**Who and why**
- A drone-racing league that owns its fleet, lends craft to pilots and pays for every repair.
- It needs a first-person-view racing quadcopter, ready to fly except for battery and receiver.

**Volume, price, maker**
- 500 a year; factory cost up to 350 dollars.
- The maker is a small workshop for electric motors and circuit boards. It assembles by hand, its router can't take carbon-fibre laminate, and the thinnest strip it can stamp is 0.35 mm.

**Class and league spares**
- 225 mm between opposite motors, in a square X; 2205 motors; 4 inch propellers.
- Propeller bore 5 mm; motor feet with M3 on 16 and 19 mm; control boards with M3 on a 30.5 mm square.
- 19 mm wide HD camera heads with M2 side threads; SMA antenna connector.

**Performance**
- Four-cell pack, 14.8 V, 1,300 mAh, 170 g, with XT60 plug; action camera up to 120 g. Together 290 g.
- Three-minute heats at a mean draw of 250 W.
- Full thrust at least three times the all-up weight.
- Dry mass 340 g.
- Camera settable from level to 45 degrees up. Live 5.8 GHz picture, switchable from 25 to 600 mW, and a recording on board.

**Rough use**
- No damage from 50 N upward on any one motor, or from 150 N pressed in through the battery.
- Dry weather, grass and dust.

**Transport**
- Fits a case compartment of 310 x 310 x 110 mm with propellers and antenna on.

**Repair**
- Propellers change at the trackside with one hand tool.
- A motor or its electronics can be replaced singly, with hex keys and a soldering iron.

The designer's answer:

## What a heat and a crash ask for

All-up, the target is 340 + 290 = 630 g, or 6.2 N. Three times that is 4.6 N a rotor. I design for 6.5 N, because the craft may come out heavy.

A mean of 250 W at 14.8 V is 17 A. Three minutes take 12.5 Wh of the pack's 19.2.

The crash sizes the frame: 50 N up at a motor 112.5 mm from the centre, and 150 N down through the battery.

## Carrying four motors

| Choice | Option | Result |
|---|---|---|
| Arms | Four, each on two screws | The screws, 17.4 mm apart, pull 211 and 261 N in a knock. A thin plate must pass that moment on, so a second plate is needed |
| | **One cross** | Moments meet in its full thickness; one bent arm costs the whole cross |
| Cross | Carbon laminate, cut elsewhere | An outside cutter's price on every cross and spare |
| | Glass-epoxy, 4 mm | Sags 0.49 mm at full thrust; equal stiffness takes 5.9 mm, as heavy as solid aluminium |
| | **Aluminium 7075-T6, 4 mm** | Sags 0.15 mm; can be hollowed and tapped |
| Speed controllers (ESCs) | One four-way board in the body | One burnt channel scraps four, and the body lies outside the propellers' wash |
| | **One on each arm** | Replaced singly, cooled by the propeller |

The sag is FL³/3EI, with 6.5 N, 73.5 mm free beyond the arm screw and a solid 15 x 4 section. With 38 g of motor and propeller, the aluminium arm rings near 170 Hz and the glass-epoxy one near 94 Hz, leaving out the arm's own mass.

The weakest section runs through the controller stack's screw hole, 21.6 mm from the centre, where about 9 mm of width is left. 50 N x 90.9 mm = 4.5 N m over 24 mm³ gives 190 MPa. The hole's edge sees more, by estimate 310 MPa; the alloy yields at 503.

Further out the moment falls, so the cross is hollowed from below: 3 mm deep over each foot and 2.5 mm under each motor. At the foot pocket's inner end the stress is still only 100 MPa.

## A body 30 mm high

A 2 mm bottom plate lies under the cross. Eight posts, 30 mm long, carry a 2 mm top plate with the battery on a rubber pad. Between the plates stand the flight controller on silicone grommets and the recorder on its carrier. The recorder's screws end 2.4 mm below the top plate.

The top plate spans 66.5 mm between posts, with 22 mm of width left beside a window. 150 x 66.5 / 4 = 2.5 N m over 14.7 mm³ is 170 MPa; glass-epoxy bears about 300. Aluminium plates would weigh half as much again. Laminate cut on the shop's own board router also serves the price.

The pack's strap is 230 mm long. The way round a 35 mm pack with an action camera 62 mm wide and 45 mm high on top is about 280 mm, so the camera has its own strap of 330 mm, which takes in the pack too. It passes under the top plate between the front posts and the battery leads, where 16 mm are free, and is therefore 13 mm wide.

## Motor and propeller

Lifting 6.5 N with a 101 mm disc takes 120 W in theory and perhaps 275 W in practice. At 30,000 rpm that is 0.088 N m. Wound for 2,600 rpm/V, the motor gives 3.7 mN m/A, so it draws 24 A. It is rated to hold 0.07 N m and peaks at 0.13, so full throttle is for seconds only. That it bears the 19 A of this rating without overheating isn't shown yet; a heat run must prove it before release. No reducer is needed.

Each motor has twelve teeth, fourteen magnets and a 0.25 mm air gap. Two shielded 4 x 9 x 4 bearings sit in the base's tube. Thrust passes from the shaft through a clip and a shim into the lower bearing, which bears on a shoulder. A wave washer above preloads both with 4 N.

The propeller has three blades of 4.3 inch pitch, which would advance 55 m/s at 30,000 rpm. A blade of even section would carry 15 MPa from its own pull. The sections lie nearly level with the root, so that this pull adds little bending.

## Camera, radio and leads

Two cheeks with tabs in both plates hold the camera by two M2 screws, whose friction fixes the tilt. The top plate is open between the cheeks, so the lens can rise through it. Camera, recorder and transmitter are bought units, which keeps their development out of the price.

The antenna stands on the SMA socket at the tail, with a bent stem, and its top is 96 mm above the ground. The receiver's aerials run along two cable-tie tails behind the body.

Full throttle draws 4 x 24 = 96 A for less than a second, then the current limit leaves at most 4 x 19 = 76 A, against the XT60's lasting 60 A. That is over its rating, so the controller must also limit how long the total stays above 60 A. How hot the plug gets at 76 A is to be tested, to set that time. Battery leads are 12 AWG, each ESC's power leads are 18 AWG. The ESC's transistors lie 71 and 76 mm from the centre, inside the propeller's wash, which begins at 62. Recorder, transmitter and receiver have plugs of different widths, so a mix-up shows at once.

## How each piece is made

| Pieces | Material | Process | What it asks |
|---|---|---|---|
| Arm cross | 7075-T6 | Milled, anodised | All pockets open downward, for one set-up |
| Plates, cheeks, recorder carrier | FR4 | Routed | Inside corners of 0.85 mm or more |
| Posts | 6061-T6 | Turned, tapped | Threads from both ends |
| Motor base, bell | 7075-T6 | Turned, then milled | Mating seats cut in one chucking |
| Shaft | Stainless 420 | Turned, hardened, ground | Ground seats in one holding |
| Yoke | Steel S235 | Turned from tube | Plain ring |
| Stator sheet | M270-35A | Stamped | 0.35 mm strip |
| Propellers | Polycarbonate | Injection moulded | Cored hub, draft |
| Lens cap | TPE | Injection moulded | Strips off its core |
| ESCs, controller, antenna discs | FR4 | Etched | Flat boards |
| ESC heat sink | 5052-H32 | Laser-cut | Flat plate |
| Feet; battery pad | Foam; EPDM | Die-cut | Adhesive back |

Bearings, magnets, clips, washers, screws, ties, straps and plug are bought.

## Building and mending

1. Build the motors and screw them to the cross from below.
2. Solder each ESC to its motor, shrink two sleeves over it, tie it down and add the foot.
3. Bolt the cross to the bottom plate; fit controller, recorder and posts.
4. Add radio units and camera, then close the top plate.
5. Fit antenna, propellers and nuts.

A propeller comes off with one 8 mm spanner. A motor needs four M3 screws and seven solder joints, at both ends of its ESC, because new sleeves slide on from the inner end. The old sleeves and the tie are cut off. A new cross means stripping all four arms and the board stack.

## Check against the brief

- **Class and spares:** met; 225 mm diagonal, and the given hole patterns and bores.
- **Ready to fly but for battery and receiver:** missed until the fuse, the ESC cases, the longer ears and the limit on the total draw are in.
- **Payload 290 g:** to be tested; pad and strap carry the pack, and a second strap of about 5 g holds the action camera, which a crash could otherwise throw at someone. Whether it holds in a crash is to be tested.
- **Three minutes at 250 W:** to be tested.
- **Thrust three times weight:** to be tested; 26 N against 6.7 N all-up is 3.9, and the 21 N that the motors' current limit leaves are 3.1, for as long as the plug may carry 76 A.
- **Dry mass 340 g:** missed; estimated at 391 g. Aluminium and glass-epoxy are denser than the carbon this shop can't cut. Will the league accept this weight, and what the ESC cases, the fuse and the longer ears add to it?
- **50 N on a motor:** met by calculation.
- **150 N through the battery:** met by calculation for strength, 170 MPa against 300. The top plate's sag, estimated at up to 0.6 mm while its screws hold the ends level, against the 2.4 mm over the recorder's screws, is to be tested.
- **Camera tilt:** met; free from 27 degrees down to 72 up. Whether friction holds it in a crash is to be tested.
- **Picture and recording:** met by the bought units, at 25, 200 and 600 mW.
- **Case:** met; about 278 x 260 x 96 mm.
- **Dust and grass:** to be tested; bearings are shielded and ESCs sleeved, but the motors are open.
- **Repair:** met for propellers, with one tool. Motors and ESCs are replaced singly, but the tool limit is missed: sleeves and tie also need a cutter and a heat gun. An insulating case, closed underneath too and screwed to the arm, must replace them; where its holes may weaken the arm has to be worked out, and the ESC's cooling tested.
- **350 dollars:** not costed. Own-cut laminate, a cross milled from one side and bought video units serve it. Parts, moulds and handwork have to be costed before release, and the hours set against 500 craft a year, which aren't shown to be within the shop's reach.

Weak spots: only the current limit guards the motors from overheating, as the ESCs sense just their own heat, there is no fuse, the rotors pass the arms' 170 Hz at about 10,000 rpm, so the controller's filters must be set on the first craft, and the lens lies about flush with the plates' nose, so a head-on hit can reach it: the ears of both plates must reach further ahead, and how far has to be worked out.

Hot motors and a shorted lead can start a fire. The ESCs are therefore set to hold each motor to its lasting 19 A, on the mean of a second, which leaves about 21 N of thrust. Each measures the current across a shunt on its board. Longer full throttle is allowed only when a test has shown for how many seconds the motors bear it. The battery lead needs a fuse that bears 96 A for those seconds but opens on a short; its rating has to be worked out.

The model that follows doesn't have the fuse, the ESC cases, the longer ears or the limit on the total draw yet. All four hold up its release, and so do the motors' heat run, the costing and the league's answer on the weight.

design.py (build123d, millimetres) builds the pieces and their assembly, and ends with product, the parts list, where each made piece names the folder of its shop programs. Its other words: bodies: what moves as one, the first standing still; joins: how the copies of a body hold; joints: a tree, each at 0 in the pose drawn; holds_by: the pair that keeps a setting, or hand, or load; stops: copies that meet at the end of a range; cables: drawn only; order: each copy with the way it comes from, and how far; show: about six seconds of the product at work; yearly: how many are made in a year; spec: the ratings, loads, sizes and flows of such a product; drives: what moves each axis; tools: tool points with their payload; balances: it walks, flies, swims or balances; tolerances: datums, sizes and fits that matter, by piece. Part 1 of 3:

FILE: design.py
"""FPV racing quadcopter: a 225 mm true X with 2205 motors and 4 inch propellers. The nose points to -x."""
import math

from build123d import *


UP = (Align.CENTER, Align.CENTER, Align.MIN)
DOWN = (Align.CENTER, Align.CENTER, Align.MAX)
SIDES = (-1, 1)
M2, M3, M5 = 2, 3, 5
M3_PITCH, M5_PITCH = 0.5, 0.8
M2_CLEAR, M3_CLEAR = 2.2, 3.2

# ---------------------------------------------------------------- frame
DIAGONAL = 225
MOTOR_R = DIAGONAL / 2
FOOT_L, FOOT_W, FOOT_T, FOOT_CORNER, FOOT_AT = 26, 12, 10, 4.5, 79
PLATE_T, ARM_T, POST_H = 2, 4, 30
ARM_Z = FOOT_T
ARM_TOP = ARM_Z + ARM_T
BOTTOM_Z = ARM_Z - PLATE_T
TOP_Z = ARM_Z + POST_H
DECK_Z = TOP_Z + PLATE_T
# heading of the arm, its spin from above (1 anticlockwise), heading of the first blade, place of the ESC's tie
CORNERS = {"front left": (225, -1, 2, 58), "front right": (135, 1, 11, 58), "rear right": (45, -1, 31, 64), "rear left": (315, 1, 20, 64)}

ARM_W, MOTOR_PAD_R = 15, 14.3
SIDE_WAIST, SIDE_WAIST_X, SIDE_WAIST_R = 12.3, 8.8, 6  # the arms of one side blend into each other
CROTCH_R = 20  # and so do the front pair and the rear pair
ARM_TAPER_END, ARM_FLARE = 42, 92.5
HORN_X, HORN_Y, HORN_R = 15.5, 9.5, 3.5  # guard horn, from the motor's axis
SHAFT_CLEAR_D = 8.5
STACK_PITCH = 30.5
ARM_BOLT_R = 39  # tapped M3 through the arm
MOUNT_SHORT, MOUNT_LONG = 16, 19  # the usual cross of 22 mm motors
RECESS_FROM, RECESS_DEPTH, RECESS_RIM, RECESS_CORNER = FOOT_AT + FOOT_L / 2, 2.5, 1.5, 1.8  # under each motor pad
ARM_POCKET_LAND, ARM_POCKET_DEPTH = 2, 3  # over each foot, which sticks to the land all round it

POSTS = [(-67.5, 13.2), (-31, 12.4), (35.5, 12.4), (62, 13.2)]
POST_D, POST_WAIST_D, POST_END, POST_TAPER, POST_EDGE = 6, 5, 7, 1, 0.2
POST_THREAD, POST_DRILLED = 7.5, 9
BODY_HALF, EAR_R = 17.3, 3.9
NOSE_X, TAIL_X = POSTS[0][0] - 4.1, POSTS[3][0] + 4.1
NOTCH_HALF, NOTCH_DEPTH = 9, 7.5
TONGUE_END, TONGUE_W, WAIST_R = 47.5, 15.4, 23
LOW_SLOT_L, LOW_SLOT_W, LOW_SLOT_Y = 22, 2, 17.4
BAY_WINDOW_X, BAY_WINDOW_L, BAY_WINDOW_W = -48, 16, 14
DECK_HALF, DECK_FROM, DECK_TO, DECK_RAMP = 19.3, -17, 32, 12
CAMERA_WINDOW_X, CAMERA_WINDOW_HALF = -45.5, 10
ANTENNA_X, TAB_END, TAB_HALF = 61.5, 72.5, 6
SMA_HOLE, SMA_HOLE_FLAT = 6.5, 6.05  # the D hole of an SMA bulkhead socket
DECK_WINDOWS, DECK_WINDOW_L, DECK_WINDOW_W = (-17, -1), 8, 16.6
DECK_HOLES_X, DECK_HOLES_Y = (-19.2, 5), 12
TAIL_WINDOW_TIP, TAIL_WINDOW_HALF, TAIL_WINDOW_RIB = 56, 8, 2
TAIL_WINDOW_FROM = 43  # behind the strap
DECK_SLOT_X, DECK_SLOT_L, DECK_SLOT_W = -35.7, 17, 1.7
PAD_FROM, PAD_TO, PAD_W, PAD_T, PAD_HOLE = -17, 29, 34, 3, 4.5

CHEEK_T, CHEEK_IN = 1.6, 14.5
CHEEK_Y = CHEEK_IN + CHEEK_T / 2
CHEEK_FROM, CHEEK_TO = -64, -35
CHEEK_HEEL_X, CHEEK_HEEL_Z, CHEEK_HEEL_R = -48, 23, 20
TOP_TABS, LOW_TAB, TAB_L = (-58.5, -42), -57, 7.3
TAB_SLOT_L, TAB_SLOT_W, INSIDE_R = 8.5, CHEEK_T + 0.2, 0.85
CHEEK_ARC_CENTRE, CHEEK_ARC_W = (-49.2, 27.3), 1.9
CHEEK_ARCS = [(5.6, 92, 172), (9.2, 192, 64), (9.2, -56, 84)]  # radius, start, sweep
CHEEK_SPARE_HOLE = (-49.8, 25.9)
CHEEK_SLOT_AT, CHEEK_SLOT_L = (-60.5, 35), 4.4

# ---------------------------------------------------------------- motor; heights from the top of the arm
BASE_D, BASE_T, BASE_EDGE = 26, 3.5, 0.4
BASE_WINDOW_R, BASE_WINDOW_W, BASE_WINDOW_SWEEP = 9, 4.4, 22
LEAD_WAY_W, LEAD_WAY_H = 5.6, 2
BEARING_D, BEARING_BORE, BEARING_W = 9, 4, 4  # 684 ZZ with C3 clearance
BEARING_SEAT_D, LEAD_IN, SEAT_EDGE = BEARING_D - 0.01, 0.3, 0.2  # the seat is 9 N7
LOW_BEARING_Z, TUBE_TOP, TUBE_D, TUBE_STEP_D, BEARING_STOP_D = 0.2, 12.5, 10.6, 11.8, 8
HIGH_BEARING_Z = TUBE_TOP - BEARING_W
STATOR_D, STATOR_H, STATOR_Z, TEETH = 22, 5, 6, 12
SHEETS, SHEET_T = 14, 0.35
STATOR_BORE, STATOR_RING_D, TOOTH_W, SHOE_D, SLOT_MOUTH = TUBE_D + 0.03, 13, 1.7, 20.6, 1.3  # the play is for retaining compound
STACKING_NOTCH = 1  # for the key of the mandrel on which the sheets are stacked, bonded and wound
INSULATION_T, INSULATION_FROM = 0.15, TUBE_STEP_D / 2 + 0.1  # epoxy over the pack's slots and ends; its seat and its pole faces stay bare
COIL_FROM, COIL_TO, COIL_THIN, COIL_THICK = 6.7, 9.8, 0.8, 1.45
AIR_GAP, MAGNETS, MAGNET_W, MAGNET_Z, MAGNET_H = 0.25, 14, 4.3, 5.6, 5.5
BELL_D, YOKE_BORE, YOKE_Z, YOKE_TOP, YOKE_EDGE = 27.5, 25.5, 4.4, 12.8, 0.2
SPIGOT_Z = MAGNET_Z + MAGNET_H
COMB_Z, COMB_GAP = SPIGOT_Z - 1.5, MAGNET_W + 0.06  # the spigot runs on in teeth, which space the magnets and take their torque
PRESS, YOKE_PRESS = 0.03, 0.04  # the shaft in the bell; the bell's spigot in the yoke, with retaining compound
SPIGOT_D = YOKE_BORE + YOKE_PRESS
PUTTY_T, PUTTY_H, PUTTY_SWEEP = 0.9, 0.9, 20  # the balancing machine gives each rotor's own place and amount
BELL_ROOM_D, BELL_CEILING = 23.5, 13.8
BELL_SHOULDER_Z, BELL_TOP, BELL_TOP_D = 13.5, 16, 22
SEAT_D, SEAT_Z = 15, 16.7
SPOKES, SPOKE_W, VENT_R, VENT_FLOOR, VENT_CORNER = 6, 2.6, 9.8, 13.3, 1.25
SERRATIONS, SERRATION_FROM, SERRATION_DEPTH = 20, 5.4, 0.3
SHIM_D, SHIM_T = 5.5, 0.3
WAVE_D, WAVE_BORE, WAVE_FITTED, WAVE_FREE = 5.8, 4.4, 0.5, 1.1  # it takes up the end play and preloads both bearings
WAVE_TURNS, WAVE_T = 3, 0.1  # flat wire, crest to crest, so that it springs back even from solid
COLLAR_D, COLLAR_Z, COLLAR_R = 6, TUBE_TOP + WAVE_FITTED, 0.2
JOURNAL_D, JOURNAL_EDGE = BEARING_BORE - 0.01, 0.3  # a slip fit, so that no force of assembly passes the balls
STUD_D = M5 - 0.02  # it passes the bell's bore freely, and centres the propeller
CLIP_D, CLIP_T, CLIP_GROOVE_D, CLIP_GROOVE_W = 7, 0.6, 3.2, 0.7  # DIN 6799 3.2
CLIP_TOP = LOW_BEARING_Z - SHIM_T
SHAFT_END, SHAFT_TOP, THREAD_Z, SHAFT_EDGE, STUD_BORE = -1.8, 29.2, 21.7, 0.5, 2.2
STUD_BORE_DEPTH = 6

# ---------------------------------------------------------------- propeller, 4 x 4.3 inch; heights from its seat
BLADES, HUB_D, HUB_H, HUB_BORE, DRAFT = 3, 12.6, 7, 5, 0.5
HUB_POCKET_R, HUB_POCKET_W, HUB_POCKET_SWEEP, HUB_POCKET_H = 4.4, 1.4, 86, 5.5
PITCH, ROOT_ANGLE = 4.3 * 25.4, 30  # the blade is a true helix, until inside a radius of 30 it would grow steeper than this
CAMBER, NOSE_T, TAIL_T, ROOT_BLEND = 0.04, 0.6, 0.5, 0.8
AEROFOIL = [(0, 0), (0.08, 0.6), (0.3, 1), (0.6, 0.98), (0.85, 0.78), (1, 0)]  # share of the chord, and of the thickness beyond the edges' own
# The blade lies nearly level with its root, so that its centrifugal pull hardly bends it there.
# radius, width ahead of and behind the blade's axis, height of the chord's middle, thickness; fuller at tip and tail, so that the mould fills
BLADE_ROWS = [(4.5, 3.2, 2.9, 3.3, 2.6), (9.5, 5.8, 3.8, 3.6, 2.2), (15, 6.9, 4.1, 3.9, 1.9), (21.5, 7.4, 3.9, 4, 1.7),
              (29, 7.4, 3.8, 4, 1.6), (37.5, 6.6, 3.4, 4, 1.5), (45, 4.9, 3, 4.1, 1.35), (50.4, 2.4, 1.8, 4.3, 1.25)]
NUT_AF, NUT_HEX_H, NUT_H, NUT_COLLAR_D = 8, 3.4, 5, 7.4  # DIN 985 M5, tightened 0.5 N m past its own drag

# ---------------------------------------------------------------- speed controller; from the board's underside, below the middle of its heat sink
ESC_AT, ESC_FROM, ESC_TO, ESC_W, ESC_T = 68.5, -18.5, 14.5, 15, 1.2
ESC_PAD_IN, ESC_POWER_Y, ESC_PHASE_PITCH, WIRE_HOLE = 2.2, 5.1, 4.6, 2.2
ESC_SIGNAL_X, ESC_SIGNAL_Y, SIGNAL_HOLE = ESC_FROM + 1.5, 1, 0.8
FET_SIDE, FET_H, FET_X, FET_PITCH = 3.3, 1, (2.6, 7.4), 4.4
GAP_PAD_T, HEAT_PLATE_L, HEAT_PLATE_W, HEAT_PLATE_T = 1, 20, 12.4, 0.76
SMALL_PARTS_H = 1.2  # capacitors and diodes, on the inner half of the board
ESC_BELOW, ESC_ABOVE = 1.3, ESC_T + FET_H + GAP_PAD_T + HEAT_PLATE_T
SLEEVE_FROM, SLEEVE_TO, SLEEVE_T, SLEEVE_CORNER = -22.5, ESC_TO, 0.3, 1.3
WRAP_FROM, WRAP_TO, WRAP_T, WRAP_NECK = -17.5, 18, 0.5, 0.9
ESC_Z = ARM_TOP + WRAP_T + SLEEVE_T + ESC_BELOW
TIE_W, TIE_T, TIE_HEAD = 2.5, 1, (4.7, 5, 3.6)

# ---------------------------------------------------------------- stack of boards
STACK_POST_H, STACK_POST_AF, STACK_SPACER_H, STACK_SPACER_D = 8, 5, 4, 6
DAMPER_D, DAMPER_NECK, DAMPER_FREE, DAMPER_FITTED = 6, 4, 1.25, 1  # the grommet's flanges are squeezed by a fifth
FC_Z, FC_T = ARM_TOP + STACK_POST_H + DAMPER_FITTED, 1.6
FC_HALF, FC_EAR_FROM, FC_EAR_Y = 18.5, 8.5, 22.5
FC_PLUS_PAD, FC_MINUS_PAD, FC_SIGNAL_PAD = (13.6, 20.2), (16.3, 9.6), (17, 6.4)  # one of each at every corner
FC_BATTERY_PADS, BATTERY_HOLE = [(-6, -15.2), (2, -15.2)], 3.6  # plus, minus; for a 12 AWG lead and the capacitor's
# JST SH sockets, no two alike: heading of the mouth, side of the board, signals
FC_PORTS = {"recorder": (180, 1, ("+5V", "GND", "CAM_TX", "GND", "VIDEO_IN")),
            "transmitter": (0, 1, ("VBAT", "GND", "VIDEO_OUT", "VTX_TX")),
            "receiver": (0, -1, ("+5V", "GND", "SBUS"))}
SH_MOUTH, SH_PITCH, SH_DEPTH, SH_H, SH_WALL, SH_IN, SH_OUT = FC_HALF - 0.6, 1, 4.25, 2.9, 0.5, 3, 2  # the plug goes this far in, and stands this far out
SH_GRIP = 0.02  # the friction lock, on each side
CARRIER_Z, CARRIER_T, CARRIER_HALF, CARRIER_WAIST, CARRIER_WINDOW = FC_Z + FC_T + DAMPER_FITTED + STACK_SPACER_H, 1, 18.5, 12.8, 14
RECORDER_SIDE, RECORDER_T, RECORDER_PITCH, RECORDER_LIFT = 29, 1.2, 20, 3
RECORDER_Z = CARRIER_Z + CARRIER_T + RECORDER_LIFT
CAPACITOR_D, CAPACITOR_L, CAPACITOR_PITCH, CAPACITOR_X = 10, 16, 5, -26
VTX_L, VTX_T, VTX_H = 20, 7, 27
VTX_AT = ((POSTS[2][0] + POSTS[3][0]) / 2, -12.8, ARM_Z)
RECEIVER_SIZE, RECEIVER_AT = (20, 12, 4), (48, 1.5, ARM_Z)  # the buyer adds it

# ---------------------------------------------------------------- camera; along its line of sight from the pivot
PIVOT, CAMERA_TILT = (-47.5, 0, 29), 15
TILT_DOWN, TILT_UP = -42, 57  # from the tilt as drawn
CAMERA_DROP = 2  # the side holes lie above the line of sight
CAMERA_W, CAMERA_CORNER, CAMERA_REAR, CAMERA_SEAM, CAMERA_FRONT = 19, 3.5, -5, -2.5, 6.5
NOSE_D, NOSE_END, LENS_BARREL_D, LENS_D, LENS_FOOT, LENS_HEAD, LENS_END = 14.5, 13.5, 12, 13, 3, 14.5, 23.2
CAMERA_THREAD, SPACER_L = 4.3, CHEEK_IN - CAMERA_W / 2
CAP_D, CAP_H, CAP_T, CAP_EDGE, CAP_GRIP = 15, 8, 1, 1, 0.3
SENSOR_SIDE, SENSOR_T, BACK_SCREW_D, BACK_SCREW_L, BACK_THREAD, BACK_SCREWS = 16, 1, 1.6, 6, 4.5, [(-6, -6), (6, 6)]

# ---------------------------------------------------------------- antenna, aerials, strap, plug
SMA_D, SMA_FLAT, SMA_AF, SMA_NUT_T = 6.35, 5.95, 8, 1.6  # SMA, 1/4-36 UNS
SMA_BARREL, SMA_ENGAGED, LOCK_WASHER_D, LOCK_WASHER_T = 10, 5, 9.5, 0.4  # 6 stand clear of the panel nut, and IEC 61169-15 asks 5.54
PLUG_Z, PLUG_NUT_H, PLUG_RING_H, PLUG_BODY_D, PLUG_BODY_H = TOP_Z + SMA_BARREL - SMA_ENGAGED, 5.5, 0.8, 6, 14
COAX_D, KNEE, KNEE_R, LEAN, LEAN_HEADING = 3.58, 32, 8, 17, -5  # RG402; knee above the plug's mouth
DISC_T, DISC_D, SMALL_DISC_D, DISC_HOLE = 1, 23.2, 12, 3.7
CORE_D, CORE_L, CORE_HOLE = 0.92, 1.4, 1  # only the coax's core passes the upper disc
PIGTAIL_D = 1.3
PIGTAIL_BESIDE = (POST_WAIST_D + PIGTAIL_D) / 2  # it is tied to the inner side of the left rear post
STEM_SLEEVE_TOP, SMALL_DISC_AT = 25, 29.4  # above the plug's mouth
LOWER_DISC_AT, UPPER_DISC_AT = 10, 14.6  # along the stem from the knee
BAND_T, BAND_LIP, BAND_WAIST, SHRINK_GRIP = 0.6, 2.6, 0.5, 0.1  # heat-shrink is drawn this much into what it grips
BIG_TIE_W, BIG_TIE_T, BIG_TIE_HEAD = 3.6, 1.2, (5, 6.4, 6.2)
STALK_Z, UPPER_TIE_Z, STALK_FROM, STALK_TO, STALK_W, STALK_T = 20.5, 29.5, 8.5, 86, 5.4, 2.4
STALK_SLEEVE_FROM, AERIAL_D = STALK_FROM + 3, 0.8
AERIAL_Z = -(BIG_TIE_W + AERIAL_D) / 2
STALK_LEFT, STALK_RIGHT, STALK_RISE = -22.5, 8, 5
STRAP_X, STRAP_W, STRAP_T = 13, 19, 1.6
BUCKLE_AT, BUCKLE_SPAN, BUCKLE_BAR = (35, 72), 11, 3
ACTION_STRAP_X, ACTION_STRAP_W, ACTION_BUCKLE_AT = -27, 13, (55, 87)  # for the action camera; between the front posts and the battery leads
PLUG_AT, PLUG_HEADING = (43.5, -0.5, DECK_Z), 22
XT60_L, XT60_W, XT60_H, XT60_PITCH = 20, 8, 16, 7.2


# ================================================================ sketches
def polar(radius, angle):
    return radius * math.cos(math.radians(angle)), radius * math.sin(math.radians(angle))


def turned(x, y, angle):
    c, s = polar(1, angle)
    return x * c - y * s, x * s + y * c


def square(pitch):
    return [(a * pitch / 2, b * pitch / 2) for a in SIDES for b in SIDES]


def round_corners(corners):
    """In the open sketch, rounds the corner nearest each (x, y, radius)."""
    for x, y, radius in corners:
        if radius:
            fillet(vertices().sort_by_distance((x, y, 0))[0], radius)


def outline(corners, plane=Plane.XY):
    """A polygon through (x, y, corner radius)."""
    with BuildSketch(plane) as shape:
        Polygon(*[c[:2] for c in corners], align=None)
        round_corners(corners)
    return shape.sketch


def both_sides(half):
    return half + [(x, -y, r) for x, y, r in reversed(half) if y]


def profile(points):
    """A half section through (radius, z), to be revolved about z."""
    with BuildSketch(Plane.XZ) as section:
        Polygon(*points, align=None)
    return section.sketch


def hexagon(across_flats, z=0):
    with BuildSketch(Plane.XY.offset(z)) as shape:
        RegularPolygon(across_flats / 2, 6, major_radius=False)
    return shape.sketch


def arc_slot(radius, start, sweep, width, centre=(0, 0)):
    with BuildSketch() as shape:
        with BuildLine(mode=Mode.PRIVATE) as spine:
            CenterArc(centre, radius, start, sweep)
        SlotArc(spine.line.edges()[0], width)
    return shape.sketch


def d_shape(diameter, across_flat, corner=0):
    """A circle with one flat, toward +x."""
    with BuildSketch() as shape:
        Circle(diameter / 2)
        with Locations((across_flat - diameter / 2, 0)):
            Rectangle(diameter, diameter, align=(Align.MIN, Align.CENTER), mode=Mode.SUBTRACT)
        if corner:
            fillet(shape.vertices().group_by(Axis.X)[-1], corner)
    return shape.sketch


POST_PLACES = [(x, side * y) for x, y in POSTS for side in SIDES]
MOUNT_PLACES = [polar((MOUNT_SHORT if k % 2 else MOUNT_LONG) / 2, 45 + 90 * k) for k in range(4)]
ARM_BOLT_PLACES = [polar(ARM_BOLT_R, heading) for heading, *_ in CORNERS.values()]


# ================================================================ frame
def make_bottom_plate():
    edge = TONGUE_W / 2
    crotch = edge * math.sqrt(2)
    tongue = [(BODY_HALF + crotch, BODY_HALF, 4.3), (*turned(TONGUE_END, -edge, 45), 4.5), (*turned(TONGUE_END, edge, 45), 6)]
    half = [(TAIL_X - NOTCH_DEPTH / 2, NOTCH_HALF - 2, 2), (TAIL_X, NOTCH_HALF + 1, 2.5), (TAIL_X, BODY_HALF, EAR_R), *tongue, (0, crotch, WAIST_R),
            *[(-x, y, r) for x, y, r in reversed(tongue)],
            (NOSE_X, BODY_HALF, EAR_R), (NOSE_X, NOTCH_HALF + 0.6, 3), (NOSE_X + NOTCH_DEPTH, NOTCH_HALF - 1, 3)]
    with BuildPart() as plate:
        extrude(outline(both_sides(half)), PLATE_T, dir=(0, 0, 1))
        with BuildSketch():
            with Locations(*POST_PLACES, *square(STACK_PITCH), *ARM_BOLT_PLACES):
                Circle(M3_CLEAR / 2)
            with Locations(*[(0, side * LOW_SLOT_Y) for side in SIDES]):
                SlotOverall(LOW_SLOT_L, LOW_SLOT_W)  # for a battery slung underneath
            with Locations(*[(LOW_TAB, side * CHEEK_Y) for side in SIDES]):
                SlotOverall(TAB_SLOT_L, TAB_SLOT_W)
            with Locations((BAY_WINDOW_X, 0)):
                RectangleRounded(BAY_WINDOW_L, BAY_WINDOW_W, 3)
        extrude(amount=PLATE_T, mode=Mode.SUBTRACT)
    return plate.part


def cross_outline():
    half, pad = ARM_W / 2, MOTOR_PAD_R
    arm = [(ARM_TAPER_END, -half, 60), (ARM_FLARE + 3, -half, 16), (MOTOR_R - pad / 2, -pad, pad), (MOTOR_R + pad, -pad, pad - 0.3), (MOTOR_R + pad, 2.5, 2),
           (MOTOR_R + pad - 0.3, 4.5, 2), (MOTOR_R + HORN_X + 2.5, HORN_Y + 2, HORN_R), (MOTOR_R + 1, pad + 1.6, 32), (ARM_FLARE, half, 24)]
    rear = both_sides([(SIDE_WAIST_X, -SIDE_WAIST, SIDE_WAIST_R), *[(*turned(x, y, -45), r) for x, y, r in arm], (half * math.sqrt(2), 0, CROTCH_R)])
    return outline(rear + [(-x, -y, r) for x, y, r in rear])


def pad_recesses():
    """One under each motor, inside a rim that follows the pad and its horn."""
    edge = cross_outline()
    with BuildSketch() as recesses:
        add(edge)
        offset(amount=-RECESS_RIM - RECESS_CORNER)
        RegularPolygon(RECESS_FROM + RECESS_CORNER, len(CORNERS), major_radius=False, mode=Mode.SUBTRACT)
        offset(amount=RECESS_CORNER)
    return recesses.sketch


def arm_pocket():
    """In an arm that points along +x."""
    with BuildSketch() as pocket:
        with Locations((FOOT_AT, 0)):
            RectangleRounded(FOOT_L - 2 * ARM_POCKET_LAND, FOOT_W - 2 * ARM_POCKET_LAND, FOOT_CORNER - ARM_POCKET_LAND)
    return pocket.sketch


def make_arm_cross():
    """The four arms in one plate, so that their moments meet in its full thickness. Their outer ends, which bend least, are hollowed from below."""
    recesses, pocket = pad_recesses(), arm_pocket()
    with BuildPart() as cross:
        extrude(cross_outline(), ARM_T, dir=(0, 0, 1))
        extrude(recesses, RECESS_DEPTH, dir=(0, 0, 1), mode=Mode.SUBTRACT)
        with BuildSketch():
            with PolarLocations(0, len(CORNERS), 45):
                add(pocket)
        extrude(amount=ARM_POCKET_DEPTH, mode=Mode.SUBTRACT)
        with BuildSketch():
            with Locations(*square(STACK_PITCH)):
                Circle(M3_CLEAR / 2)
            with Locations(*ARM_BOLT_PLACES):
                Circle(M3 / 2)
            with PolarLocations(MOTOR_R, len(CORNERS), 45):
                Circle(SHAFT_CLEAR_D / 2)
                with Locations(*MOUNT_PLACES):
                    Circle(M3_CLEAR / 2)
        extrude(amount=ARM_T, mode=Mode.SUBTRACT)
    return cross.part


def make_top_plate():
    half = [(TAB_END, TAB_HALF, 3), (TAIL_X, TAB_HALF + 2, 2), (TAIL_X, BODY_HALF, EAR_R), (DECK_TO + DECK_RAMP, BODY_HALF, 20), (DECK_TO, DECK_HALF, 20),
            (DECK_FROM, DECK_HALF, 20), (DECK_FROM - DECK_RAMP, BODY_HALF, 20), (NOSE_X, BODY_HALF, EAR_R), (NOSE_X, CAMERA_WINDOW_HALF, 3.2),
            (CAMERA_WINDOW_X, CAMERA_WINDOW_HALF, 3)]
    keyway = d_shape(SMA_HOLE, SMA_HOLE_FLAT, INSIDE_R)
    rib = TAIL_WINDOW_RIB / 2
    tail_window = outline([(TAIL_WINDOW_FROM, rib, 1), (TAIL_WINDOW_TIP, rib, INSIDE_R), (TAIL_WINDOW_TIP + rib - TAIL_WINDOW_HALF, TAIL_WINDOW_HALF, 2), (TAIL_WINDOW_FROM, TAIL_WINDOW_HALF, 1)])
    with BuildPart() as plate:
        extrude(outline(both_sides(half)), PLATE_T, dir=(0, 0, 1))
        with BuildSketch():
            with Locations(*POST_PLACES, *[(x, side * DECK_HOLES_Y) for x in DECK_HOLES_X for side in SIDES]):
                Circle(M3_CLEAR / 2)
            with Locations((ANTENNA_X, 0)):
                add(keyway)
            with Locations(*[(x, side * CHEEK_Y) for x in TOP_TABS for side in SIDES]):
                SlotOverall(TAB_SLOT_L, TAB_SLOT_W)
            with Locations((DECK_SLOT_X, 0)):
                SlotOverall(DECK_SLOT_L, DECK_SLOT_W, rotation=90)
            with Locations(*[(x, 0) for x in DECK_WINDOWS]):
                RectangleRounded(DECK_WINDOW_L, DECK_WINDOW_W, 2.5)
            mirror(add(tail_window), Plane.XZ)
        extrude(amount=PLATE_T, mode=Mode.SUBTRACT)
    return plate.part


def make_camera_cheek():
    """Lying flat: x as on the craft, y is the height above the table."""
    def tab(x, root, tip, way):
        a, b = x - way * TAB_L / 2, x + way * TAB_L / 2
        return [(a, root, 0), (a, tip, 0.4), (b, tip, 0.4), (b, root, 0)]

    roots = [(LOW_TAB, ARM_Z), *[(x, TOP_Z) for x in TOP_TABS]]
    corners = [(CHEEK_FROM, ARM_Z, 0.8), *tab(LOW_TAB, ARM_Z, BOTTOM_Z + 0.1, 1), (CHEEK_HEEL_X, ARM_Z, 6), (CHEEK_TO, CHEEK_HEEL_Z - 3, CHEEK_HEEL_R / 2), (CHEEK_TO, TOP_Z, 1),
               *[c for x in reversed(TOP_TABS) for c in tab(x, TOP_Z, DECK_Z, -1)], (CHEEK_FROM, TOP_Z, 0)]
    with BuildPart() as cheek:
        extrude(outline(corners), CHEEK_T, dir=(0, 0, 1))
        with BuildSketch():
            with Locations((PIVOT[0], PIVOT[2]), CHEEK_SPARE_HOLE):
                Circle(M2_CLEAR / 2)
            for arc in CHEEK_ARCS:  # for the lock screws of larger cameras
                add(arc_slot(*arc, CHEEK_ARC_W, CHEEK_ARC_CENTRE))
            with Locations(CHEEK_SLOT_AT):
                SlotOverall(CHEEK_SLOT_L, CHEEK_ARC_W)
            with Locations(*[(x + side * (TAB_L / 2 + INSIDE_R), z) for x, z in roots for side in SIDES]):
                Circle(INSIDE_R)  # cutter reliefs, so that the tabs fill their slots
            with Locations((TOP_TABS[0] - TAB_L / 2 - INSIDE_R, TOP_Z)):
                Rectangle(2 * INSIDE_R, 2 * INSIDE_R, align=(Align.MAX, Align.CENTER))  # the foremost runs out
        extrude(amount=CHEEK_T, mode=Mode.SUBTRACT)
    return cheek.part


def make_frame_post():
    r, waist = POST_D / 2, POST_WAIST_D / 2
    with BuildPart() as post:
        revolve(profile([(0, 0), (r, 0), (r, POST_END), (waist, POST_END + POST_TAPER), (waist, POST_H - POST_END - POST_TAPER),
                         (r, POST_H - POST_END), (r, POST_H), (0, POST_H)]), Axis.Z)
        chamfer(post.edges().group_by(Axis.Z)[0] + post.edges().group_by(Axis.Z)[-1], POST_EDGE)
        for end in (Plane.XY.offset(POST_H), -Plane.XY):
            with Locations(end):
                Cylinder(M3 / 2, POST_THREAD, align=DOWN, mode=Mode.SUBTRACT)
                Cylinder((M3 - M3_PITCH) / 2, POST_DRILLED, align=DOWN, mode=Mode.SUBTRACT)  # tap drill
    return post.part


def make_foot():
    with BuildPart() as foot:
        with BuildSketch():
            RectangleRounded(FOOT_L, FOOT_W, FOOT_CORNER)
        extrude(amount=FOOT_T)
    return foot.part


def make_battery_pad():
    with BuildPart() as pad:
        with BuildSketch():
            with Locations(((PAD_FROM + PAD_TO) / 2, 0)):
                RectangleRounded(PAD_TO - PAD_FROM, PAD_W, 1.5)
            with Locations((DECK_WINDOWS[1], 0)):
                RectangleRounded(DECK_WINDOW_L, DECK_WINDOW_W, 2.5, mode=Mode.SUBTRACT)
            with Locations(*[(DECK_HOLES_X[1], side * (DECK_HOLES_Y - 0.3)) for side in SIDES]):
                Circle(PAD_HOLE / 2, mode=Mode.SUBTRACT)
        extrude(amount=PAD_T)
    return pad.part


def make_recorder_carrier():
    quarter = [(CARRIER_WAIST, -8, 2), (CARRIER_WAIST, 8, 2), (CARRIER_HALF, 12.5, 3), (CARRIER_HALF, CARRIER_HALF, 3), (12.5, CARRIER_HALF, 3)]
    with BuildPart() as carrier:
        extrude(outline([(*turned(x, y, 90 * k), r) for k in range(4) for x, y, r in quarter]), CARRIER_T, dir=(0, 0, 1))
        with BuildSketch():
            RectangleRounded(CARRIER_WINDOW, CARRIER_WINDOW, 3)
            with Locations(*square(STACK_PITCH)):
                Circle(M3_CLEAR / 2)
            with Locations(*square(RECORDER_PITCH)):
                Circle(M2_CLEAR / 2)
        extrude(amount=CARRIER_T, mode=Mode.SUBTRACT)
    return carrier.part


# ================================================================ motor
def base_window(k):
    return arc_slot(BASE_WINDOW_R, 90 * k - BASE_WINDOW_SWEEP / 2, BASE_WINDOW_SWEEP, BASE_WINDOW_W)


def make_motor_base():
    """The leads leave toward -x."""
    r, seat, stop = BASE_D / 2, BEARING_SEAT_D / 2, BEARING_STOP_D / 2
    low_stop = LOW_BEARING_Z + BEARING_W
    with BuildPart() as base:
        revolve(profile([(seat + SEAT_EDGE, 0), (r - BASE_EDGE, 0), (r, BASE_EDGE), (r, BASE_T - BASE_EDGE), (r - BASE_EDGE, BASE_T), (TUBE_STEP_D / 2, BASE_T),
                         (TUBE_STEP_D / 2, STATOR_Z), (TUBE_D / 2, STATOR_Z), (TUBE_D / 2, TUBE_TOP - LEAD_IN), (TUBE_D / 2 - LEAD_IN, TUBE_TOP),
                         (seat + SEAT_EDGE, TUBE_TOP), (seat, TUBE_TOP - SEAT_EDGE), (seat, HIGH_BEARING_Z), (stop, HIGH_BEARING_Z), (stop, low_stop),
                         (seat, low_stop), (seat, SEAT_EDGE)]), Axis.Z)
        for k in range(4):
            extrude(base_window(k), BASE_T, dir=(0, 0, 1), mode=Mode.SUBTRACT)
        with Locations((-BASE_WINDOW_R, 0)):
            Box(r, LEAD_WAY_W, LEAD_WAY_H, align=(Align.MAX, Align.CENTER, Align.MIN), mode=Mode.SUBTRACT)
        with Locations(*MOUNT_PLACES):
            Cylinder(M3 / 2, BASE_T, align=UP, mode=Mode.SUBTRACT)
    return base.part


def stator_slot(lining=0):
    """One winding slot about +x, with its mouth."""
    with BuildSketch() as slot:
        Circle(SHOE_D / 2 - lining)
        Circle(STATOR_RING_D / 2 + lining, mode=Mode.SUBTRACT)
        apex = (TOOTH_W / 2 + lining) / math.sin(math.pi / TEETH)
        reach = polar(STATOR_D, 180 / TEETH)
        Polygon((apex, 0), (apex + reach[0], -reach[1]), (apex + reach[0], reach[1]), align=None, mode=Mode.INTERSECT)
        fillet(slot.vertices(), 0.3 - lining)
        with Locations((STATOR_D / 2, 0)):
            Rectangle(2, SLOT_MOUTH - 2 * lining)
    return slot.sketch


def make_stator_sheet():
    slot = stator_slot()
    with BuildPart() as sheet:
        with BuildSketch():
            Circle(STATOR_D / 2)
            Circle(STATOR_BORE / 2, mode=Mode.SUBTRACT)
            with PolarLocations(0, TEETH, 180 / TEETH):
                add(slot, mode=Mode.SUBTRACT)
            with Locations((STATOR_BORE / 2, 0)):
                Circle(STACKING_NOTCH / 2, mode=Mode.SUBTRACT)
        extrude(amount=SHEET_T)
    return sheet.part


def make_stator_insulation():
    """Fused on the bonded pack, about its middle plane."""
    slot, lined = stator_slot(), stator_slot(INSULATION_T)
    with BuildPart() as coat:
        with BuildSketch():
            Circle(STATOR_D / 2 - INSULATION_T)
            Circle(INSULATION_FROM, mode=Mode.SUBTRACT)
            with PolarLocations(0, TEETH, 180 / TEETH):
                add(lined, mode=Mode.SUBTRACT)
        extrude(amount=STATOR_H / 2 + INSULATION_T, both=True)
        with BuildSketch():  # the iron
            Circle(STATOR_D / 2)
            with PolarLocations(0, TEETH, 180 / TEETH):
                add(slot, mode=Mode.SUBTRACT)
        extrude(amount=STATOR_H / 2, both=True, mode=Mode.SUBTRACT)
    return coat.part


def make_winding():
    """Twelve coils of nine turns about the stator's middle plane, and the crossovers that link them in delta underneath."""
    with BuildPart() as coil:
        for radius, build in ((COIL_FROM, COIL_THIN), (COIL_TO, COIL_THICK)):
            with BuildSketch(Plane.YZ.offset(radius)):
                RectangleRounded(TOOTH_W + 2 * build, STATOR_H + 2 * build, build + 0.5)
        loft()
        with Locations((COIL_FROM, 0)):
            Box(STATOR_D, TOOTH_W + 2 * INSULATION_T, STATOR_H + 2 * INSULATION_T, mode=Mode.SUBTRACT)
    with BuildPart() as winding:
        with Locations((0, 0, -STATOR_H / 2 - 0.3)):
            Cylinder(COIL_FROM + 0.6, 0.9, align=DOWN)
            Cylinder(COIL_FROM - 0.3, 0.9, align=DOWN, mode=Mode.SUBTRACT)
        with PolarLocations(0, TEETH):
            add(coil.part)
    return winding.part


def bell_vent():
    """One window between two spokes, about +x, open to the rim."""
    apex = SPOKE_W / 2 / math.sin(math.pi / SPOKES)
    reach = polar(BELL_D / 2 + 2, 180 / SPOKES)
    with BuildSketch() as vent:
        Polygon((apex, 0), (apex + reach[0], -reach[1]), (apex + reach[0], reach[1]), align=None)
        Circle(VENT_R, mode=Mode.SUBTRACT)
        fillet(vent.vertices().group_by(Axis.X)[0], VENT_CORNER)
    return vent.sketch


def make_motor_bell():
    r, spigot, room, bore = BELL_D / 2, SPIGOT_D / 2, BELL_ROOM_D / 2, M5 / 2
    with BuildPart() as serration:  # a 90 degree vee that bites into the propeller's hub
        with BuildSketch(Plane.XY.offset(SERRATION_DEPTH)):
            SlotCenterPoint((SEAT_D / 2, 0), (SERRATION_FROM, 0), 4 * SERRATION_DEPTH)
        extrude(amount=0.02 - 2 * SERRATION_DEPTH, taper=45)
    with BuildPart() as bell:
        revolve(profile([(bore + SEAT_EDGE, BELL_CEILING), (room, BELL_CEILING), (room, COMB_Z), (spigot - LEAD_IN, COMB_Z), (spigot, COMB_Z + LEAD_IN), (spigot, YOKE_TOP),
                         (r, YOKE_TOP), (r, BELL_SHOULDER_Z), (BELL_TOP_D / 2, BELL_TOP), (SEAT_D / 2, BELL_TOP), (SEAT_D / 2, SEAT_Z),
                         (bore, SEAT_Z), (bore, BELL_CEILING + SEAT_EDGE)]), Axis.Z)
        with Locations((0, 0, SPIGOT_Z)):
            with PolarLocations(room, MAGNETS):
                Box(MAGNET_W, COMB_GAP, MAGNET_H, align=DOWN, mode=Mode.SUBTRACT)
        vent = bell_vent()
        with BuildSketch(Plane.XY.offset(VENT_FLOOR)):
            with PolarLocations(0, SPOKES):
                add(vent)
        extrude(amount=SEAT_Z, mode=Mode.SUBTRACT)
        with Locations((0, 0, SEAT_Z)):
            with PolarLocations(0, SERRATIONS):
                add(serration.part, mode=Mode.SUBTRACT)
    return bell.part


def make_motor_yoke():
    with BuildPart() as yoke:
        with Locations((0, 0, YOKE_Z)):
            Cylinder(BELL_D / 2, YOKE_TOP - YOKE_Z, align=UP)
        Hole(YOKE_BORE / 2)
        chamfer(yoke.edges().filter_by(GeomType.CIRCLE), YOKE_EDGE)
    return yoke.part


def make_motor_shaft():
    journal, groove, fit, stud = JOURNAL_D / 2, CLIP_GROOVE_D / 2, (M5 + PRESS) / 2, STUD_D / 2
    groove_top = CLIP_TOP - CLIP_T + CLIP_GROOVE_W
    corners = [(0, SHAFT_END), (journal - JOURNAL_EDGE, SHAFT_END), (journal, SHAFT_END + JOURNAL_EDGE), (journal, CLIP_TOP - CLIP_T), (groove, CLIP_TOP - CLIP_T),
               (groove, groove_top), (journal, groove_top), (journal, COLLAR_Z), (COLLAR_D / 2, COLLAR_Z), (COLLAR_D / 2, BELL_CEILING),
               (fit, BELL_CEILING), (fit, SEAT_Z - SEAT_EDGE), (stud, SEAT_Z), (stud, SHAFT_TOP - SHAFT_EDGE), (stud - SHAFT_EDGE, SHAFT_TOP), (0, SHAFT_TOP)]
    with BuildPart() as shaft:
        with BuildSketch(Plane.XZ):
            Polygon(*corners, align=None)
            round_corners([(journal, COLLAR_Z, COLLAR_R)])
        revolve(axis=Axis.Z)
        with Locations((0, 0, SHAFT_TOP)):
            Hole(STUD_BORE / 2, STUD_BORE_DEPTH)
    return shaft.part


def make_magnet():
    """About +x, with parallel flanks. Magnetised radially; north and south alternate round the yoke."""
    with BuildPart() as magnet:
        with BuildSketch():
            Circle(YOKE_BORE / 2 - 0.02)
            Circle(STATOR_D / 2 + AIR_GAP, mode=Mode.SUBTRACT)
            Rectangle(YOKE_BORE, MAGNET_W, align=(Align.MIN, Align.CENTER), mode=Mode.INTERSECT)
        extrude(amount=MAGNET_H)
    return magnet.part


def make_balancing_putty():
    """In the yoke's skirt, under the magnets."""
    bore, low = YOKE_BORE / 2, MAGNET_Z - PUTTY_H
    with BuildPart() as putty:
        revolve(profile([(bore - PUTTY_T, MAGNET_Z), (bore - PUTTY_T / 2, low), (bore, low), (bore, MAGNET_Z)]), Axis.Z, PUTTY_SWEEP)
    return putty.part


def ring(outside, bore, height, edge=0.0):
    with BuildPart() as sleeve:
        Cylinder(outside / 2, height, align=UP)
        if edge:
            chamfer(sleeve.edges().filter_by(GeomType.CIRCLE), edge)
        Cylinder(bore / 2, height, align=UP, mode=Mode.SUBTRACT)
    return sleeve.part


def make_bearing_outer_ring():
    return ring(BEARING_D, 5.9, BEARING_W, 0.2)


def make_bearing_inner_ring():
    return ring(5.6, BEARING_BORE, BEARING_W)


def make_shim():
    return ring(SHIM_D, BEARING_BORE + 0.1, SHIM_T)


def make_wave_washer():
    return ring(WAVE_D, WAVE_BORE, WAVE_FITTED)


def make_shaft_clip():
    with BuildPart() as clip:
        with BuildSketch():
            Circle(CLIP_D / 2)
            Circle(CLIP_GROOVE_D / 2, mode=Mode.SUBTRACT)
            Polygon((0, -1.35), (CLIP_D / 2, -1.35), (CLIP_D / 2, 1.35), (0, 1.35), align=None, mode=Mode.SUBTRACT)
        extrude(amount=CLIP_T)
    return clip.part


# ================================================================ propeller
def on_camber(row, hand, share):
    """The point of the camber line that lies this share of the chord behind the leading edge."""
    x, ahead, behind, height, _ = row
    angle, width = min(math.atan(PITCH / math.tau / x), math.radians(ROOT_ANGLE)), ahead + behind
    rise = width * math.tan(angle) * (0.5 - share) + 4 * CAMBER * width / math.cos(angle) * share * (1 - share)
    return Vector(x, hand * (ahead - share * width), height + rise)


def blade_section(row, hand):
    def skin(side):
        return [on_camber(row, hand, share) + Vector(0, 0, side * (full * row[4] + (1 - full) * (NOSE_T + share * (TAIL_T - NOSE_T))) / 2) for share, full in AEROFOIL]

    lower, upper = skin(-1), skin(1)
    with BuildLine(mode=Mode.PRIVATE) as aerofoil:
        Spline(*upper)
        Line(upper[-1], lower[-1])
        Spline(*reversed(lower))
        Line(lower[0], upper[0])
    return Face(aerofoil.wire())


def propeller(hand):
    with BuildPart() as blade:
        loft([blade_section(row, hand) for row in BLADE_ROWS])
    taper = HUB_H * math.tan(math.radians(DRAFT))
    with BuildPart() as prop:
        Cone(HUB_D / 2, HUB_D / 2 - taper, HUB_H, align=UP)
        with PolarLocations(0, BLADES):
            add(blade.part)
        fillet(prop.edges(Select.NEW), ROOT_BLEND)
        Cylinder(HUB_BORE / 2, HUB_H, align=UP, mode=Mode.SUBTRACT)  # reamed, so that it runs true
        for k in range(BLADES):  # cored from below for even walls
            pocket = arc_slot(HUB_POCKET_R, 360 / BLADES * (k + 0.5) - HUB_POCKET_SWEEP / 2, HUB_POCKET_SWEEP, HUB_POCKET_W)
            extrude(pocket, HUB_POCKET_H, dir=(0, 0, 1), taper=DRAFT, mode=Mode.SUBTRACT)
    return prop.part


def make_propeller_ccw():
    return propeller(1)


def make_propeller_cw():
    return propeller(-1)


# ================================================================ speed controller
ESC_POWER_PADS = [(ESC_FROM + ESC_PAD_IN, side * ESC_POWER_Y) for side in (1, -1)]  # plus, minus
ESC_PHASE_PADS = [(ESC_TO - ESC_PAD_IN, k * ESC_PHASE_PITCH) for k in (-1, 0, 1)]
ESC_SIGNAL_PADS = [(ESC_SIGNAL_X, side * ESC_SIGNAL_Y) for side in (1, -1)]  # throttle, ground
FET_PLACES = [(x, k * FET_PITCH) for k in (-1, 0, 1) for x in FET_X]


def make_esc_board():
    with BuildPart() as board:
        with BuildSketch():
            with Locations(((ESC_FROM + ESC_TO) / 2, 0)):
                RectangleRounded(ESC_TO - ESC_FROM, ESC_W, 1)
            with Locations(*ESC_POWER_PADS, *ESC_PHASE_PADS):
                Circle(WIRE_HOLE / 2, mode=Mode.SUBTRACT)
            with Locations(*ESC_SIGNAL_PADS):
                Circle(SIGNAL_HOLE / 2, mode=Mode.SUBTRACT)
        extrude(amount=ESC_T)
    return board.part


def make_mosfet():
    with BuildPart() as fet:
        Box(FET_SIDE, FET_SIDE, FET_H, align=UP)
    return fet.part


def slab(length, width, height, corner):
    with BuildPart() as plate:
        with BuildSketch():
            RectangleRounded(length, width, corner)
        extrude(amount=height)
    return plate.part

def make_gap_pad():
    """It insulates the whole heat sink from the parts, and yields over the taller ones."""
    blank = slab(HEAT_PLATE_L, HEAT_PLATE_W, GAP_PAD_T, 1)
    with BuildPart() as pad:
        add(blank)
        Box(HEAT_PLATE_L, ESC_W, SMALL_PARTS_H - FET_H, align=(Align.MAX, Align.CENTER, Align.MIN), mode=Mode.SUBTRACT)
    return pad.part


def make_heat_plate():
    return slab(HEAT_PLATE_L, HEAT_PLATE_W, HEAT_PLATE_T, 1)


def esc_section(x, grown):
    """The outline across the packed ESC, grown by a sleeve's thickness."""
    with BuildSketch(Plane.YZ.offset(x)) as section:
        with Locations((0, (ESC_ABOVE - ESC_BELOW) / 2)):
            RectangleRounded(ESC_W + 2 * grown, ESC_ABOVE + ESC_BELOW + 2 * grown, SLEEVE_CORNER + grown)
    return section.sketch


def make_esc_sleeve():
    with BuildPart() as sleeve:
        extrude(esc_section(SLEEVE_FROM, SLEEVE_T), SLEEVE_TO - SLEEVE_FROM)
        extrude(esc_section(SLEEVE_FROM, -SHRINK_GRIP / 4), SLEEVE_TO - SLEEVE_FROM, mode=Mode.SUBTRACT)
    return sleeve.part


def make_esc_wrap():
    """It shrinks down past the board's outer end."""
    with BuildPart() as wrap:
        for grown, mode in ((SLEEVE_T + WRAP_T, Mode.ADD), (SLEEVE_T - SHRINK_GRIP / 4, Mode.SUBTRACT)):
            extrude(esc_section(WRAP_FROM, grown), SLEEVE_TO - WRAP_FROM, mode=mode)
            loft([esc_section(SLEEVE_TO, grown), esc_section(WRAP_TO, grown - WRAP_NECK)], mode=mode)
    return wrap.part


def make_esc_tie():
    """Round the arm and the ESC, from the top of the arm; the head is on +y."""
    half, high = ESC_W / 2 + SLEEVE_T + WRAP_T, ESC_ABOVE + ESC_BELOW + 2 * (SLEEVE_T + WRAP_T)
    corner = SLEEVE_CORNER + SLEEVE_T + WRAP_T
    inside = [(-ARM_W / 2, -ARM_T, 0), (ARM_W / 2, -ARM_T, 0), (half, 0, 0), (half, high, corner), (-half, high, corner), (-half, 0, 0)]
    outside = [(y + math.copysign(TIE_T, y), z + TIE_T * ((z > 0) - (z < 0)), r + TIE_T) for y, z, r in inside]
    with BuildPart() as tie:
        with Locations((0, half - 1, high + 0.3)):
            Box(*TIE_HEAD)
        fillet(tie.edges(), 0.8)
        extrude(outline(outside, Plane.YZ), TIE_W / 2, both=True)
        extrude(outline(inside, Plane.YZ), TIE_HEAD[0], both=True, mode=Mode.SUBTRACT)
    return tie.part


# ================================================================ stack of boards
def at_corner(pad, heading):
    """A pad of the controller, mirrored into the corner of that arm."""
    way = polar(1, heading)
    return math.copysign(pad[0], way[0]), math.copysign(pad[1], way[1])


def make_flight_controller():
    ear = [(FC_HALF, FC_EAR_Y, 3), (FC_EAR_FROM + 3, FC_EAR_Y, 1.5), (FC_EAR_FROM, FC_HALF, 1.5)]
    headings = [c[0] for c in CORNERS.values()]
    with BuildPart() as board:
        extrude(outline(both_sides(ear + [(-x, y, r) for x, y, r in reversed(ear)])), FC_T, dir=(0, 0, 1))
        with BuildSketch():
            with Locations(*square(STACK_PITCH)):  # the 30.5 mm stack pattern, for M3 grommets
                Circle(DAMPER_NECK / 2)
            with Locations(*FC_BATTERY_PADS):
                Circle(BATTERY_HOLE / 2)
            with Locations(*[at_corner(pad, h) for pad in (FC_PLUS_PAD, FC_MINUS_PAD) for h in headings]):
                Circle(WIRE_HOLE / 2)
            with Locations(*[at_corner(FC_SIGNAL_PAD, h) for h in headings]):
                Circle(SIGNAL_HOLE / 2)
        extrude(amount=FC_T, mode=Mode.SUBTRACT)
    return board.part


def plug_section(port, grip=0):
    """Its ribs lie off the middle, so that it goes in one way only."""
    half, high = len(FC_PORTS[port][2]) * SH_PITCH / 2 + grip, SH_H / 2 - SH_WALL
    side = [(half, high), (half, 0), (half + SH_WALL, 0), (half + SH_WALL, -high)]
    return outline([(y, z, 0) for y, z in side] + [(-y, z, 0) for y, z in reversed(side)], Plane.YZ)


def socket(port):
    """JST SH, side entry; its mouth is at the origin and faces +x, and the board lies under it."""
    with BuildPart() as housing:
        Box(SH_DEPTH, (len(FC_PORTS[port][2]) + 2) * SH_PITCH, SH_H, align=(Align.MAX, Align.CENTER, Align.CENTER))
        extrude(plug_section(port), SH_IN, dir=(-1, 0, 0), mode=Mode.SUBTRACT)
    return housing.part


def plug(port):
    with BuildPart() as housing:
        extrude(plug_section(port, SH_GRIP), SH_IN, dir=(-1, 0, 0))
        Box(SH_OUT, (len(FC_PORTS[port][2]) + 1) * SH_PITCH, SH_H - SH_WALL, align=(Align.MIN, Align.CENTER, Align.CENTER))
    return housing.part


def make_recorder_socket():
    return socket("recorder")


def make_transmitter_socket():
    return socket("transmitter")


def make_receiver_socket():
    return socket("receiver")


def make_recorder_plug():
    return plug("recorder")


def make_transmitter_plug():
    return plug("transmitter")


def make_receiver_plug():
    return plug("receiver")


def make_stack_post():
    with BuildPart() as post:
        extrude(hexagon(STACK_POST_AF), STACK_POST_H)
        Cylinder(M3 / 2, STACK_POST_H, align=UP, mode=Mode.SUBTRACT)
    return post.part


def make_stack_spacer():
    return ring(STACK_SPACER_D, M3_CLEAR, STACK_SPACER_H)


def make_damper():
    """A grommet in the controller's hole, drawn at its free height; the board's underside is at z = 0."""
    with BuildPart() as damper:
        with Locations((0, 0, -DAMPER_FREE), (0, 0, FC_T)):
            Cylinder(DAMPER_D / 2, DAMPER_FREE, align=UP)
        fillet(damper.edges().filter_by(GeomType.CIRCLE), 0.4)
        Cylinder(DAMPER_NECK / 2, FC_T, align=UP)
        Hole(M3 / 2)
    return damper.part


def make_recorder():
    with BuildPart() as board:
        with BuildSketch():
            RectangleRounded(RECORDER_SIDE, RECORDER_SIDE, 4.5)
            with Locations(*square(RECORDER_PITCH)):
                Circle(M2_CLEAR / 2, mode=Mode.SUBTRACT)
        extrude(amount=RECORDER_T)
        with Locations((0, 6, 0)):
            Box(13, 15, 1.8, align=DOWN)  # memory card slot
        with Locations((0, -8, 0)):
            Box(11, 9, 1.2, align=DOWN)  # video processor
        with Locations((0, 0, RECORDER_T)):
            with Locations((-11.5, 0), (11.5, 0)):
                Box(4, 10, 2, align=UP)  # sockets for the camera and the controller
            with Locations((2, 1), (6.5, 4), (2, 7), (-4, 5)):
                Box(3, 3, 1.4, align=UP)  # regulators and coils
            with Locations((0, -6)):
                with GridLocations(2.6, 2.4, 5, 3):
                    Box(1.6, 0.9, 0.8, align=UP)
    return board.part


def make_capacitor():
    with BuildPart() as can:
        Cylinder(CAPACITOR_D / 2, CAPACITOR_L, rotation=(90, 0, 0))
        fillet(can.edges().filter_by(GeomType.CIRCLE), 0.8)
    return can.part


def make_transmitter():
    """On edge, with the screening can toward -y."""
    with BuildPart() as unit:
        with Locations((0, 1.2)):
            Box(VTX_L, 1.2, VTX_H, align=UP)  # board
        with Locations((0, (0.6 - VTX_T / 2) / 2, 3)):
            Box(VTX_L - 3, VTX_T / 2 + 0.6, VTX_H - 7, align=UP)  # screening can
        fillet(unit.faces().sort_by(Axis.Y)[0].edges(), 0.6)
        with Locations((0, (1.8 + VTX_T / 2) / 2, 5)):
            Box(VTX_L - 5, VTX_T / 2 - 1.8, 11, align=UP)  # regulator and channel display
        with Locations((-4, 2.6, VTX_H - 6), (5, 2.6, VTX_H - 6)):
            Box(5, 1.6, 4, align=UP)  # plug and coaxial socket
    return unit.part


def make_receiver():
    with BuildPart() as unit:
        Box(*RECEIVER_SIZE, align=UP)
        fillet(unit.edges().filter_by(Axis.X), 1.2)
    return unit.part


# ================================================================ camera; z is the line of sight, y the pivot, x points up
def make_camera_shell():
    with BuildPart() as shell:
        with BuildSketch(Plane.XY.offset(CAMERA_SEAM)):
            RectangleRounded(CAMERA_W, CAMERA_W, CAMERA_CORNER)
        extrude(amount=CAMERA_FRONT - CAMERA_SEAM)
        fillet(shell.edges().group_by(Axis.Z)[-1], 1.6)
        Cylinder(NOSE_D / 2, NOSE_END, align=UP)
        with Locations((0, 0, CAMERA_SEAM)):
            Cylinder(LENS_BARREL_D / 2 - 1.5, NOSE_END, align=UP, mode=Mode.SUBTRACT)
        with Locations((0, 0, NOSE_END)):
            Cylinder(LENS_BARREL_D / 2, NOSE_END - LENS_FOOT + 1, align=DOWN, mode=Mode.SUBTRACT)  # M12 x 0.5 lens mount
        with Locations(*[(x, y, CAMERA_SEAM) for x, y in BACK_SCREWS]):
            Cylinder(BACK_SCREW_D / 2, BACK_THREAD, align=UP, mode=Mode.SUBTRACT)
        for side in SIDES:
            with Locations(Plane(origin=(CAMERA_DROP, side * CAMERA_W / 2, 0), z_dir=(0, side, 0))):
                Cylinder(M2 / 2, CAMERA_THREAD, align=DOWN, mode=Mode.SUBTRACT)
    return shell.part


def make_camera_back():
    with BuildPart() as back:
        with BuildSketch(Plane.XY.offset(CAMERA_REAR)):
            RectangleRounded(CAMERA_W, CAMERA_W, CAMERA_CORNER)
        extrude(amount=CAMERA_SEAM - CAMERA_REAR)
        chamfer(back.edges().group_by(Axis.Z)[0], 0.7)
        with BuildSketch(Plane.YZ.offset(CAMERA_W / 2)):  # a tongue clips over the top of the shell
            with Locations((0, -0.4)):
                RectangleRounded(12, 7.8, 3.4)
        extrude(amount=0.3)
        with Locations((0, 0, CAMERA_SEAM)):
            Box(SENSOR_SIDE, SENSOR_SIDE, SENSOR_T, align=DOWN, mode=Mode.SUBTRACT)
            with Locations(*BACK_SCREWS):
                Hole(BACK_SCREW_D / 2 + 0.1)
        with Locations((-4, 0, CAMERA_REAR)):
            Cylinder(1.2, 2, align=UP, mode=Mode.SUBTRACT)  # for the lead
    return back.part


def make_camera_sensor():
    with BuildPart() as board:
        with Locations((0, 0, CAMERA_SEAM)):
            Box(SENSOR_SIDE, SENSOR_SIDE, SENSOR_T, align=DOWN)
            Box(6, 5, 0.8, align=UP)
            with Locations(*BACK_SCREWS):
                Hole(BACK_SCREW_D / 2 + 0.1)
    return board.part


def make_camera_lens():
    with BuildPart() as lens:
        revolve(profile([(0, LENS_FOOT), (LENS_BARREL_D / 2, LENS_FOOT), (LENS_BARREL_D / 2, LENS_HEAD), (LENS_D / 2, LENS_HEAD), (LENS_D / 2, LENS_END - 0.4),
                         (LENS_D / 2 - 0.4, LENS_END), (5, LENS_END), (4.5, LENS_END - 0.6), (0, LENS_END - 0.3)]), Axis.Z)
    return lens.part


def make_lens_cap():
    """Its mouth lies on z = 0. The bore narrows to grip the 13 mm head of an M12 lens."""
    depth = CAP_H - CAP_T
    taper = depth * math.tan(math.radians(DRAFT))
    with BuildPart() as cap:
        Cone(CAP_D / 2, CAP_D / 2 - 2 * taper, CAP_H, align=UP)
        fillet(cap.edges().group_by(Axis.Z)[-1], CAP_EDGE)
        Cone((LENS_D - CAP_GRIP) / 2 + taper, (LENS_D - CAP_GRIP) / 2, depth, align=UP, mode=Mode.SUBTRACT)
        chamfer(cap.edges().group_by(Axis.Z)[0].sort_by(SortBy.RADIUS)[0], LEAD_IN)
    return cap.part


def make_camera_spacer():
    return ring(4, M2_CLEAR, SPACER_L)


def make_recorder_spacer():
    return ring(4, M2_CLEAR, RECORDER_LIFT)


# ================================================================ antenna
def make_sma_socket():
    """Its flange bears on the underside of the top plate, at z = 0."""
    with BuildPart() as jack:
        extrude(hexagon(SMA_AF), -2)
        Cylinder(2, 6, align=DOWN)
        extrude(d_shape(SMA_D, SMA_FLAT), SMA_BARREL, dir=(0, 0, 1))
    return jack.part


def nut(across_flats, height, bore):
    r, corner = across_flats / 2, across_flats / math.sqrt(3)
    edge = (corner - r) * math.tan(math.radians(30))
    with BuildPart() as body:
        revolve(profile([(bore / 2, 0), (r, 0), (corner + 0.01, edge), (corner + 0.01, height - edge), (r, height), (bore / 2, height)]), Axis.Z)
        extrude(hexagon(across_flats), height, mode=Mode.INTERSECT)
    return body.part


def make_sma_nut():
    return nut(SMA_AF, SMA_NUT_T, SMA_D)


def make_lock_washer():
    return ring(LOCK_WASHER_D, SMA_HOLE, LOCK_WASHER_T)


def make_antenna_nut():
    return nut(SMA_AF, PLUG_NUT_H, SMA_D)


def make_antenna_plug():
    """It seats on the socket's face, inside its nut."""
    coax, face, rim, body = COAX_D / 2, SMA_D / 2 - 0.2, SMA_AF / 2 - 0.2, PLUG_BODY_D / 2
    with BuildPart() as barrel:
        revolve(profile([(coax, SMA_ENGAGED), (face, SMA_ENGAGED), (face, PLUG_NUT_H), (rim, PLUG_NUT_H), (rim, PLUG_NUT_H + PLUG_RING_H), (body, PLUG_NUT_H + PLUG_RING_H),
                         (body, PLUG_BODY_H), (coax, PLUG_BODY_H)]), Axis.Z)
    return barrel.part
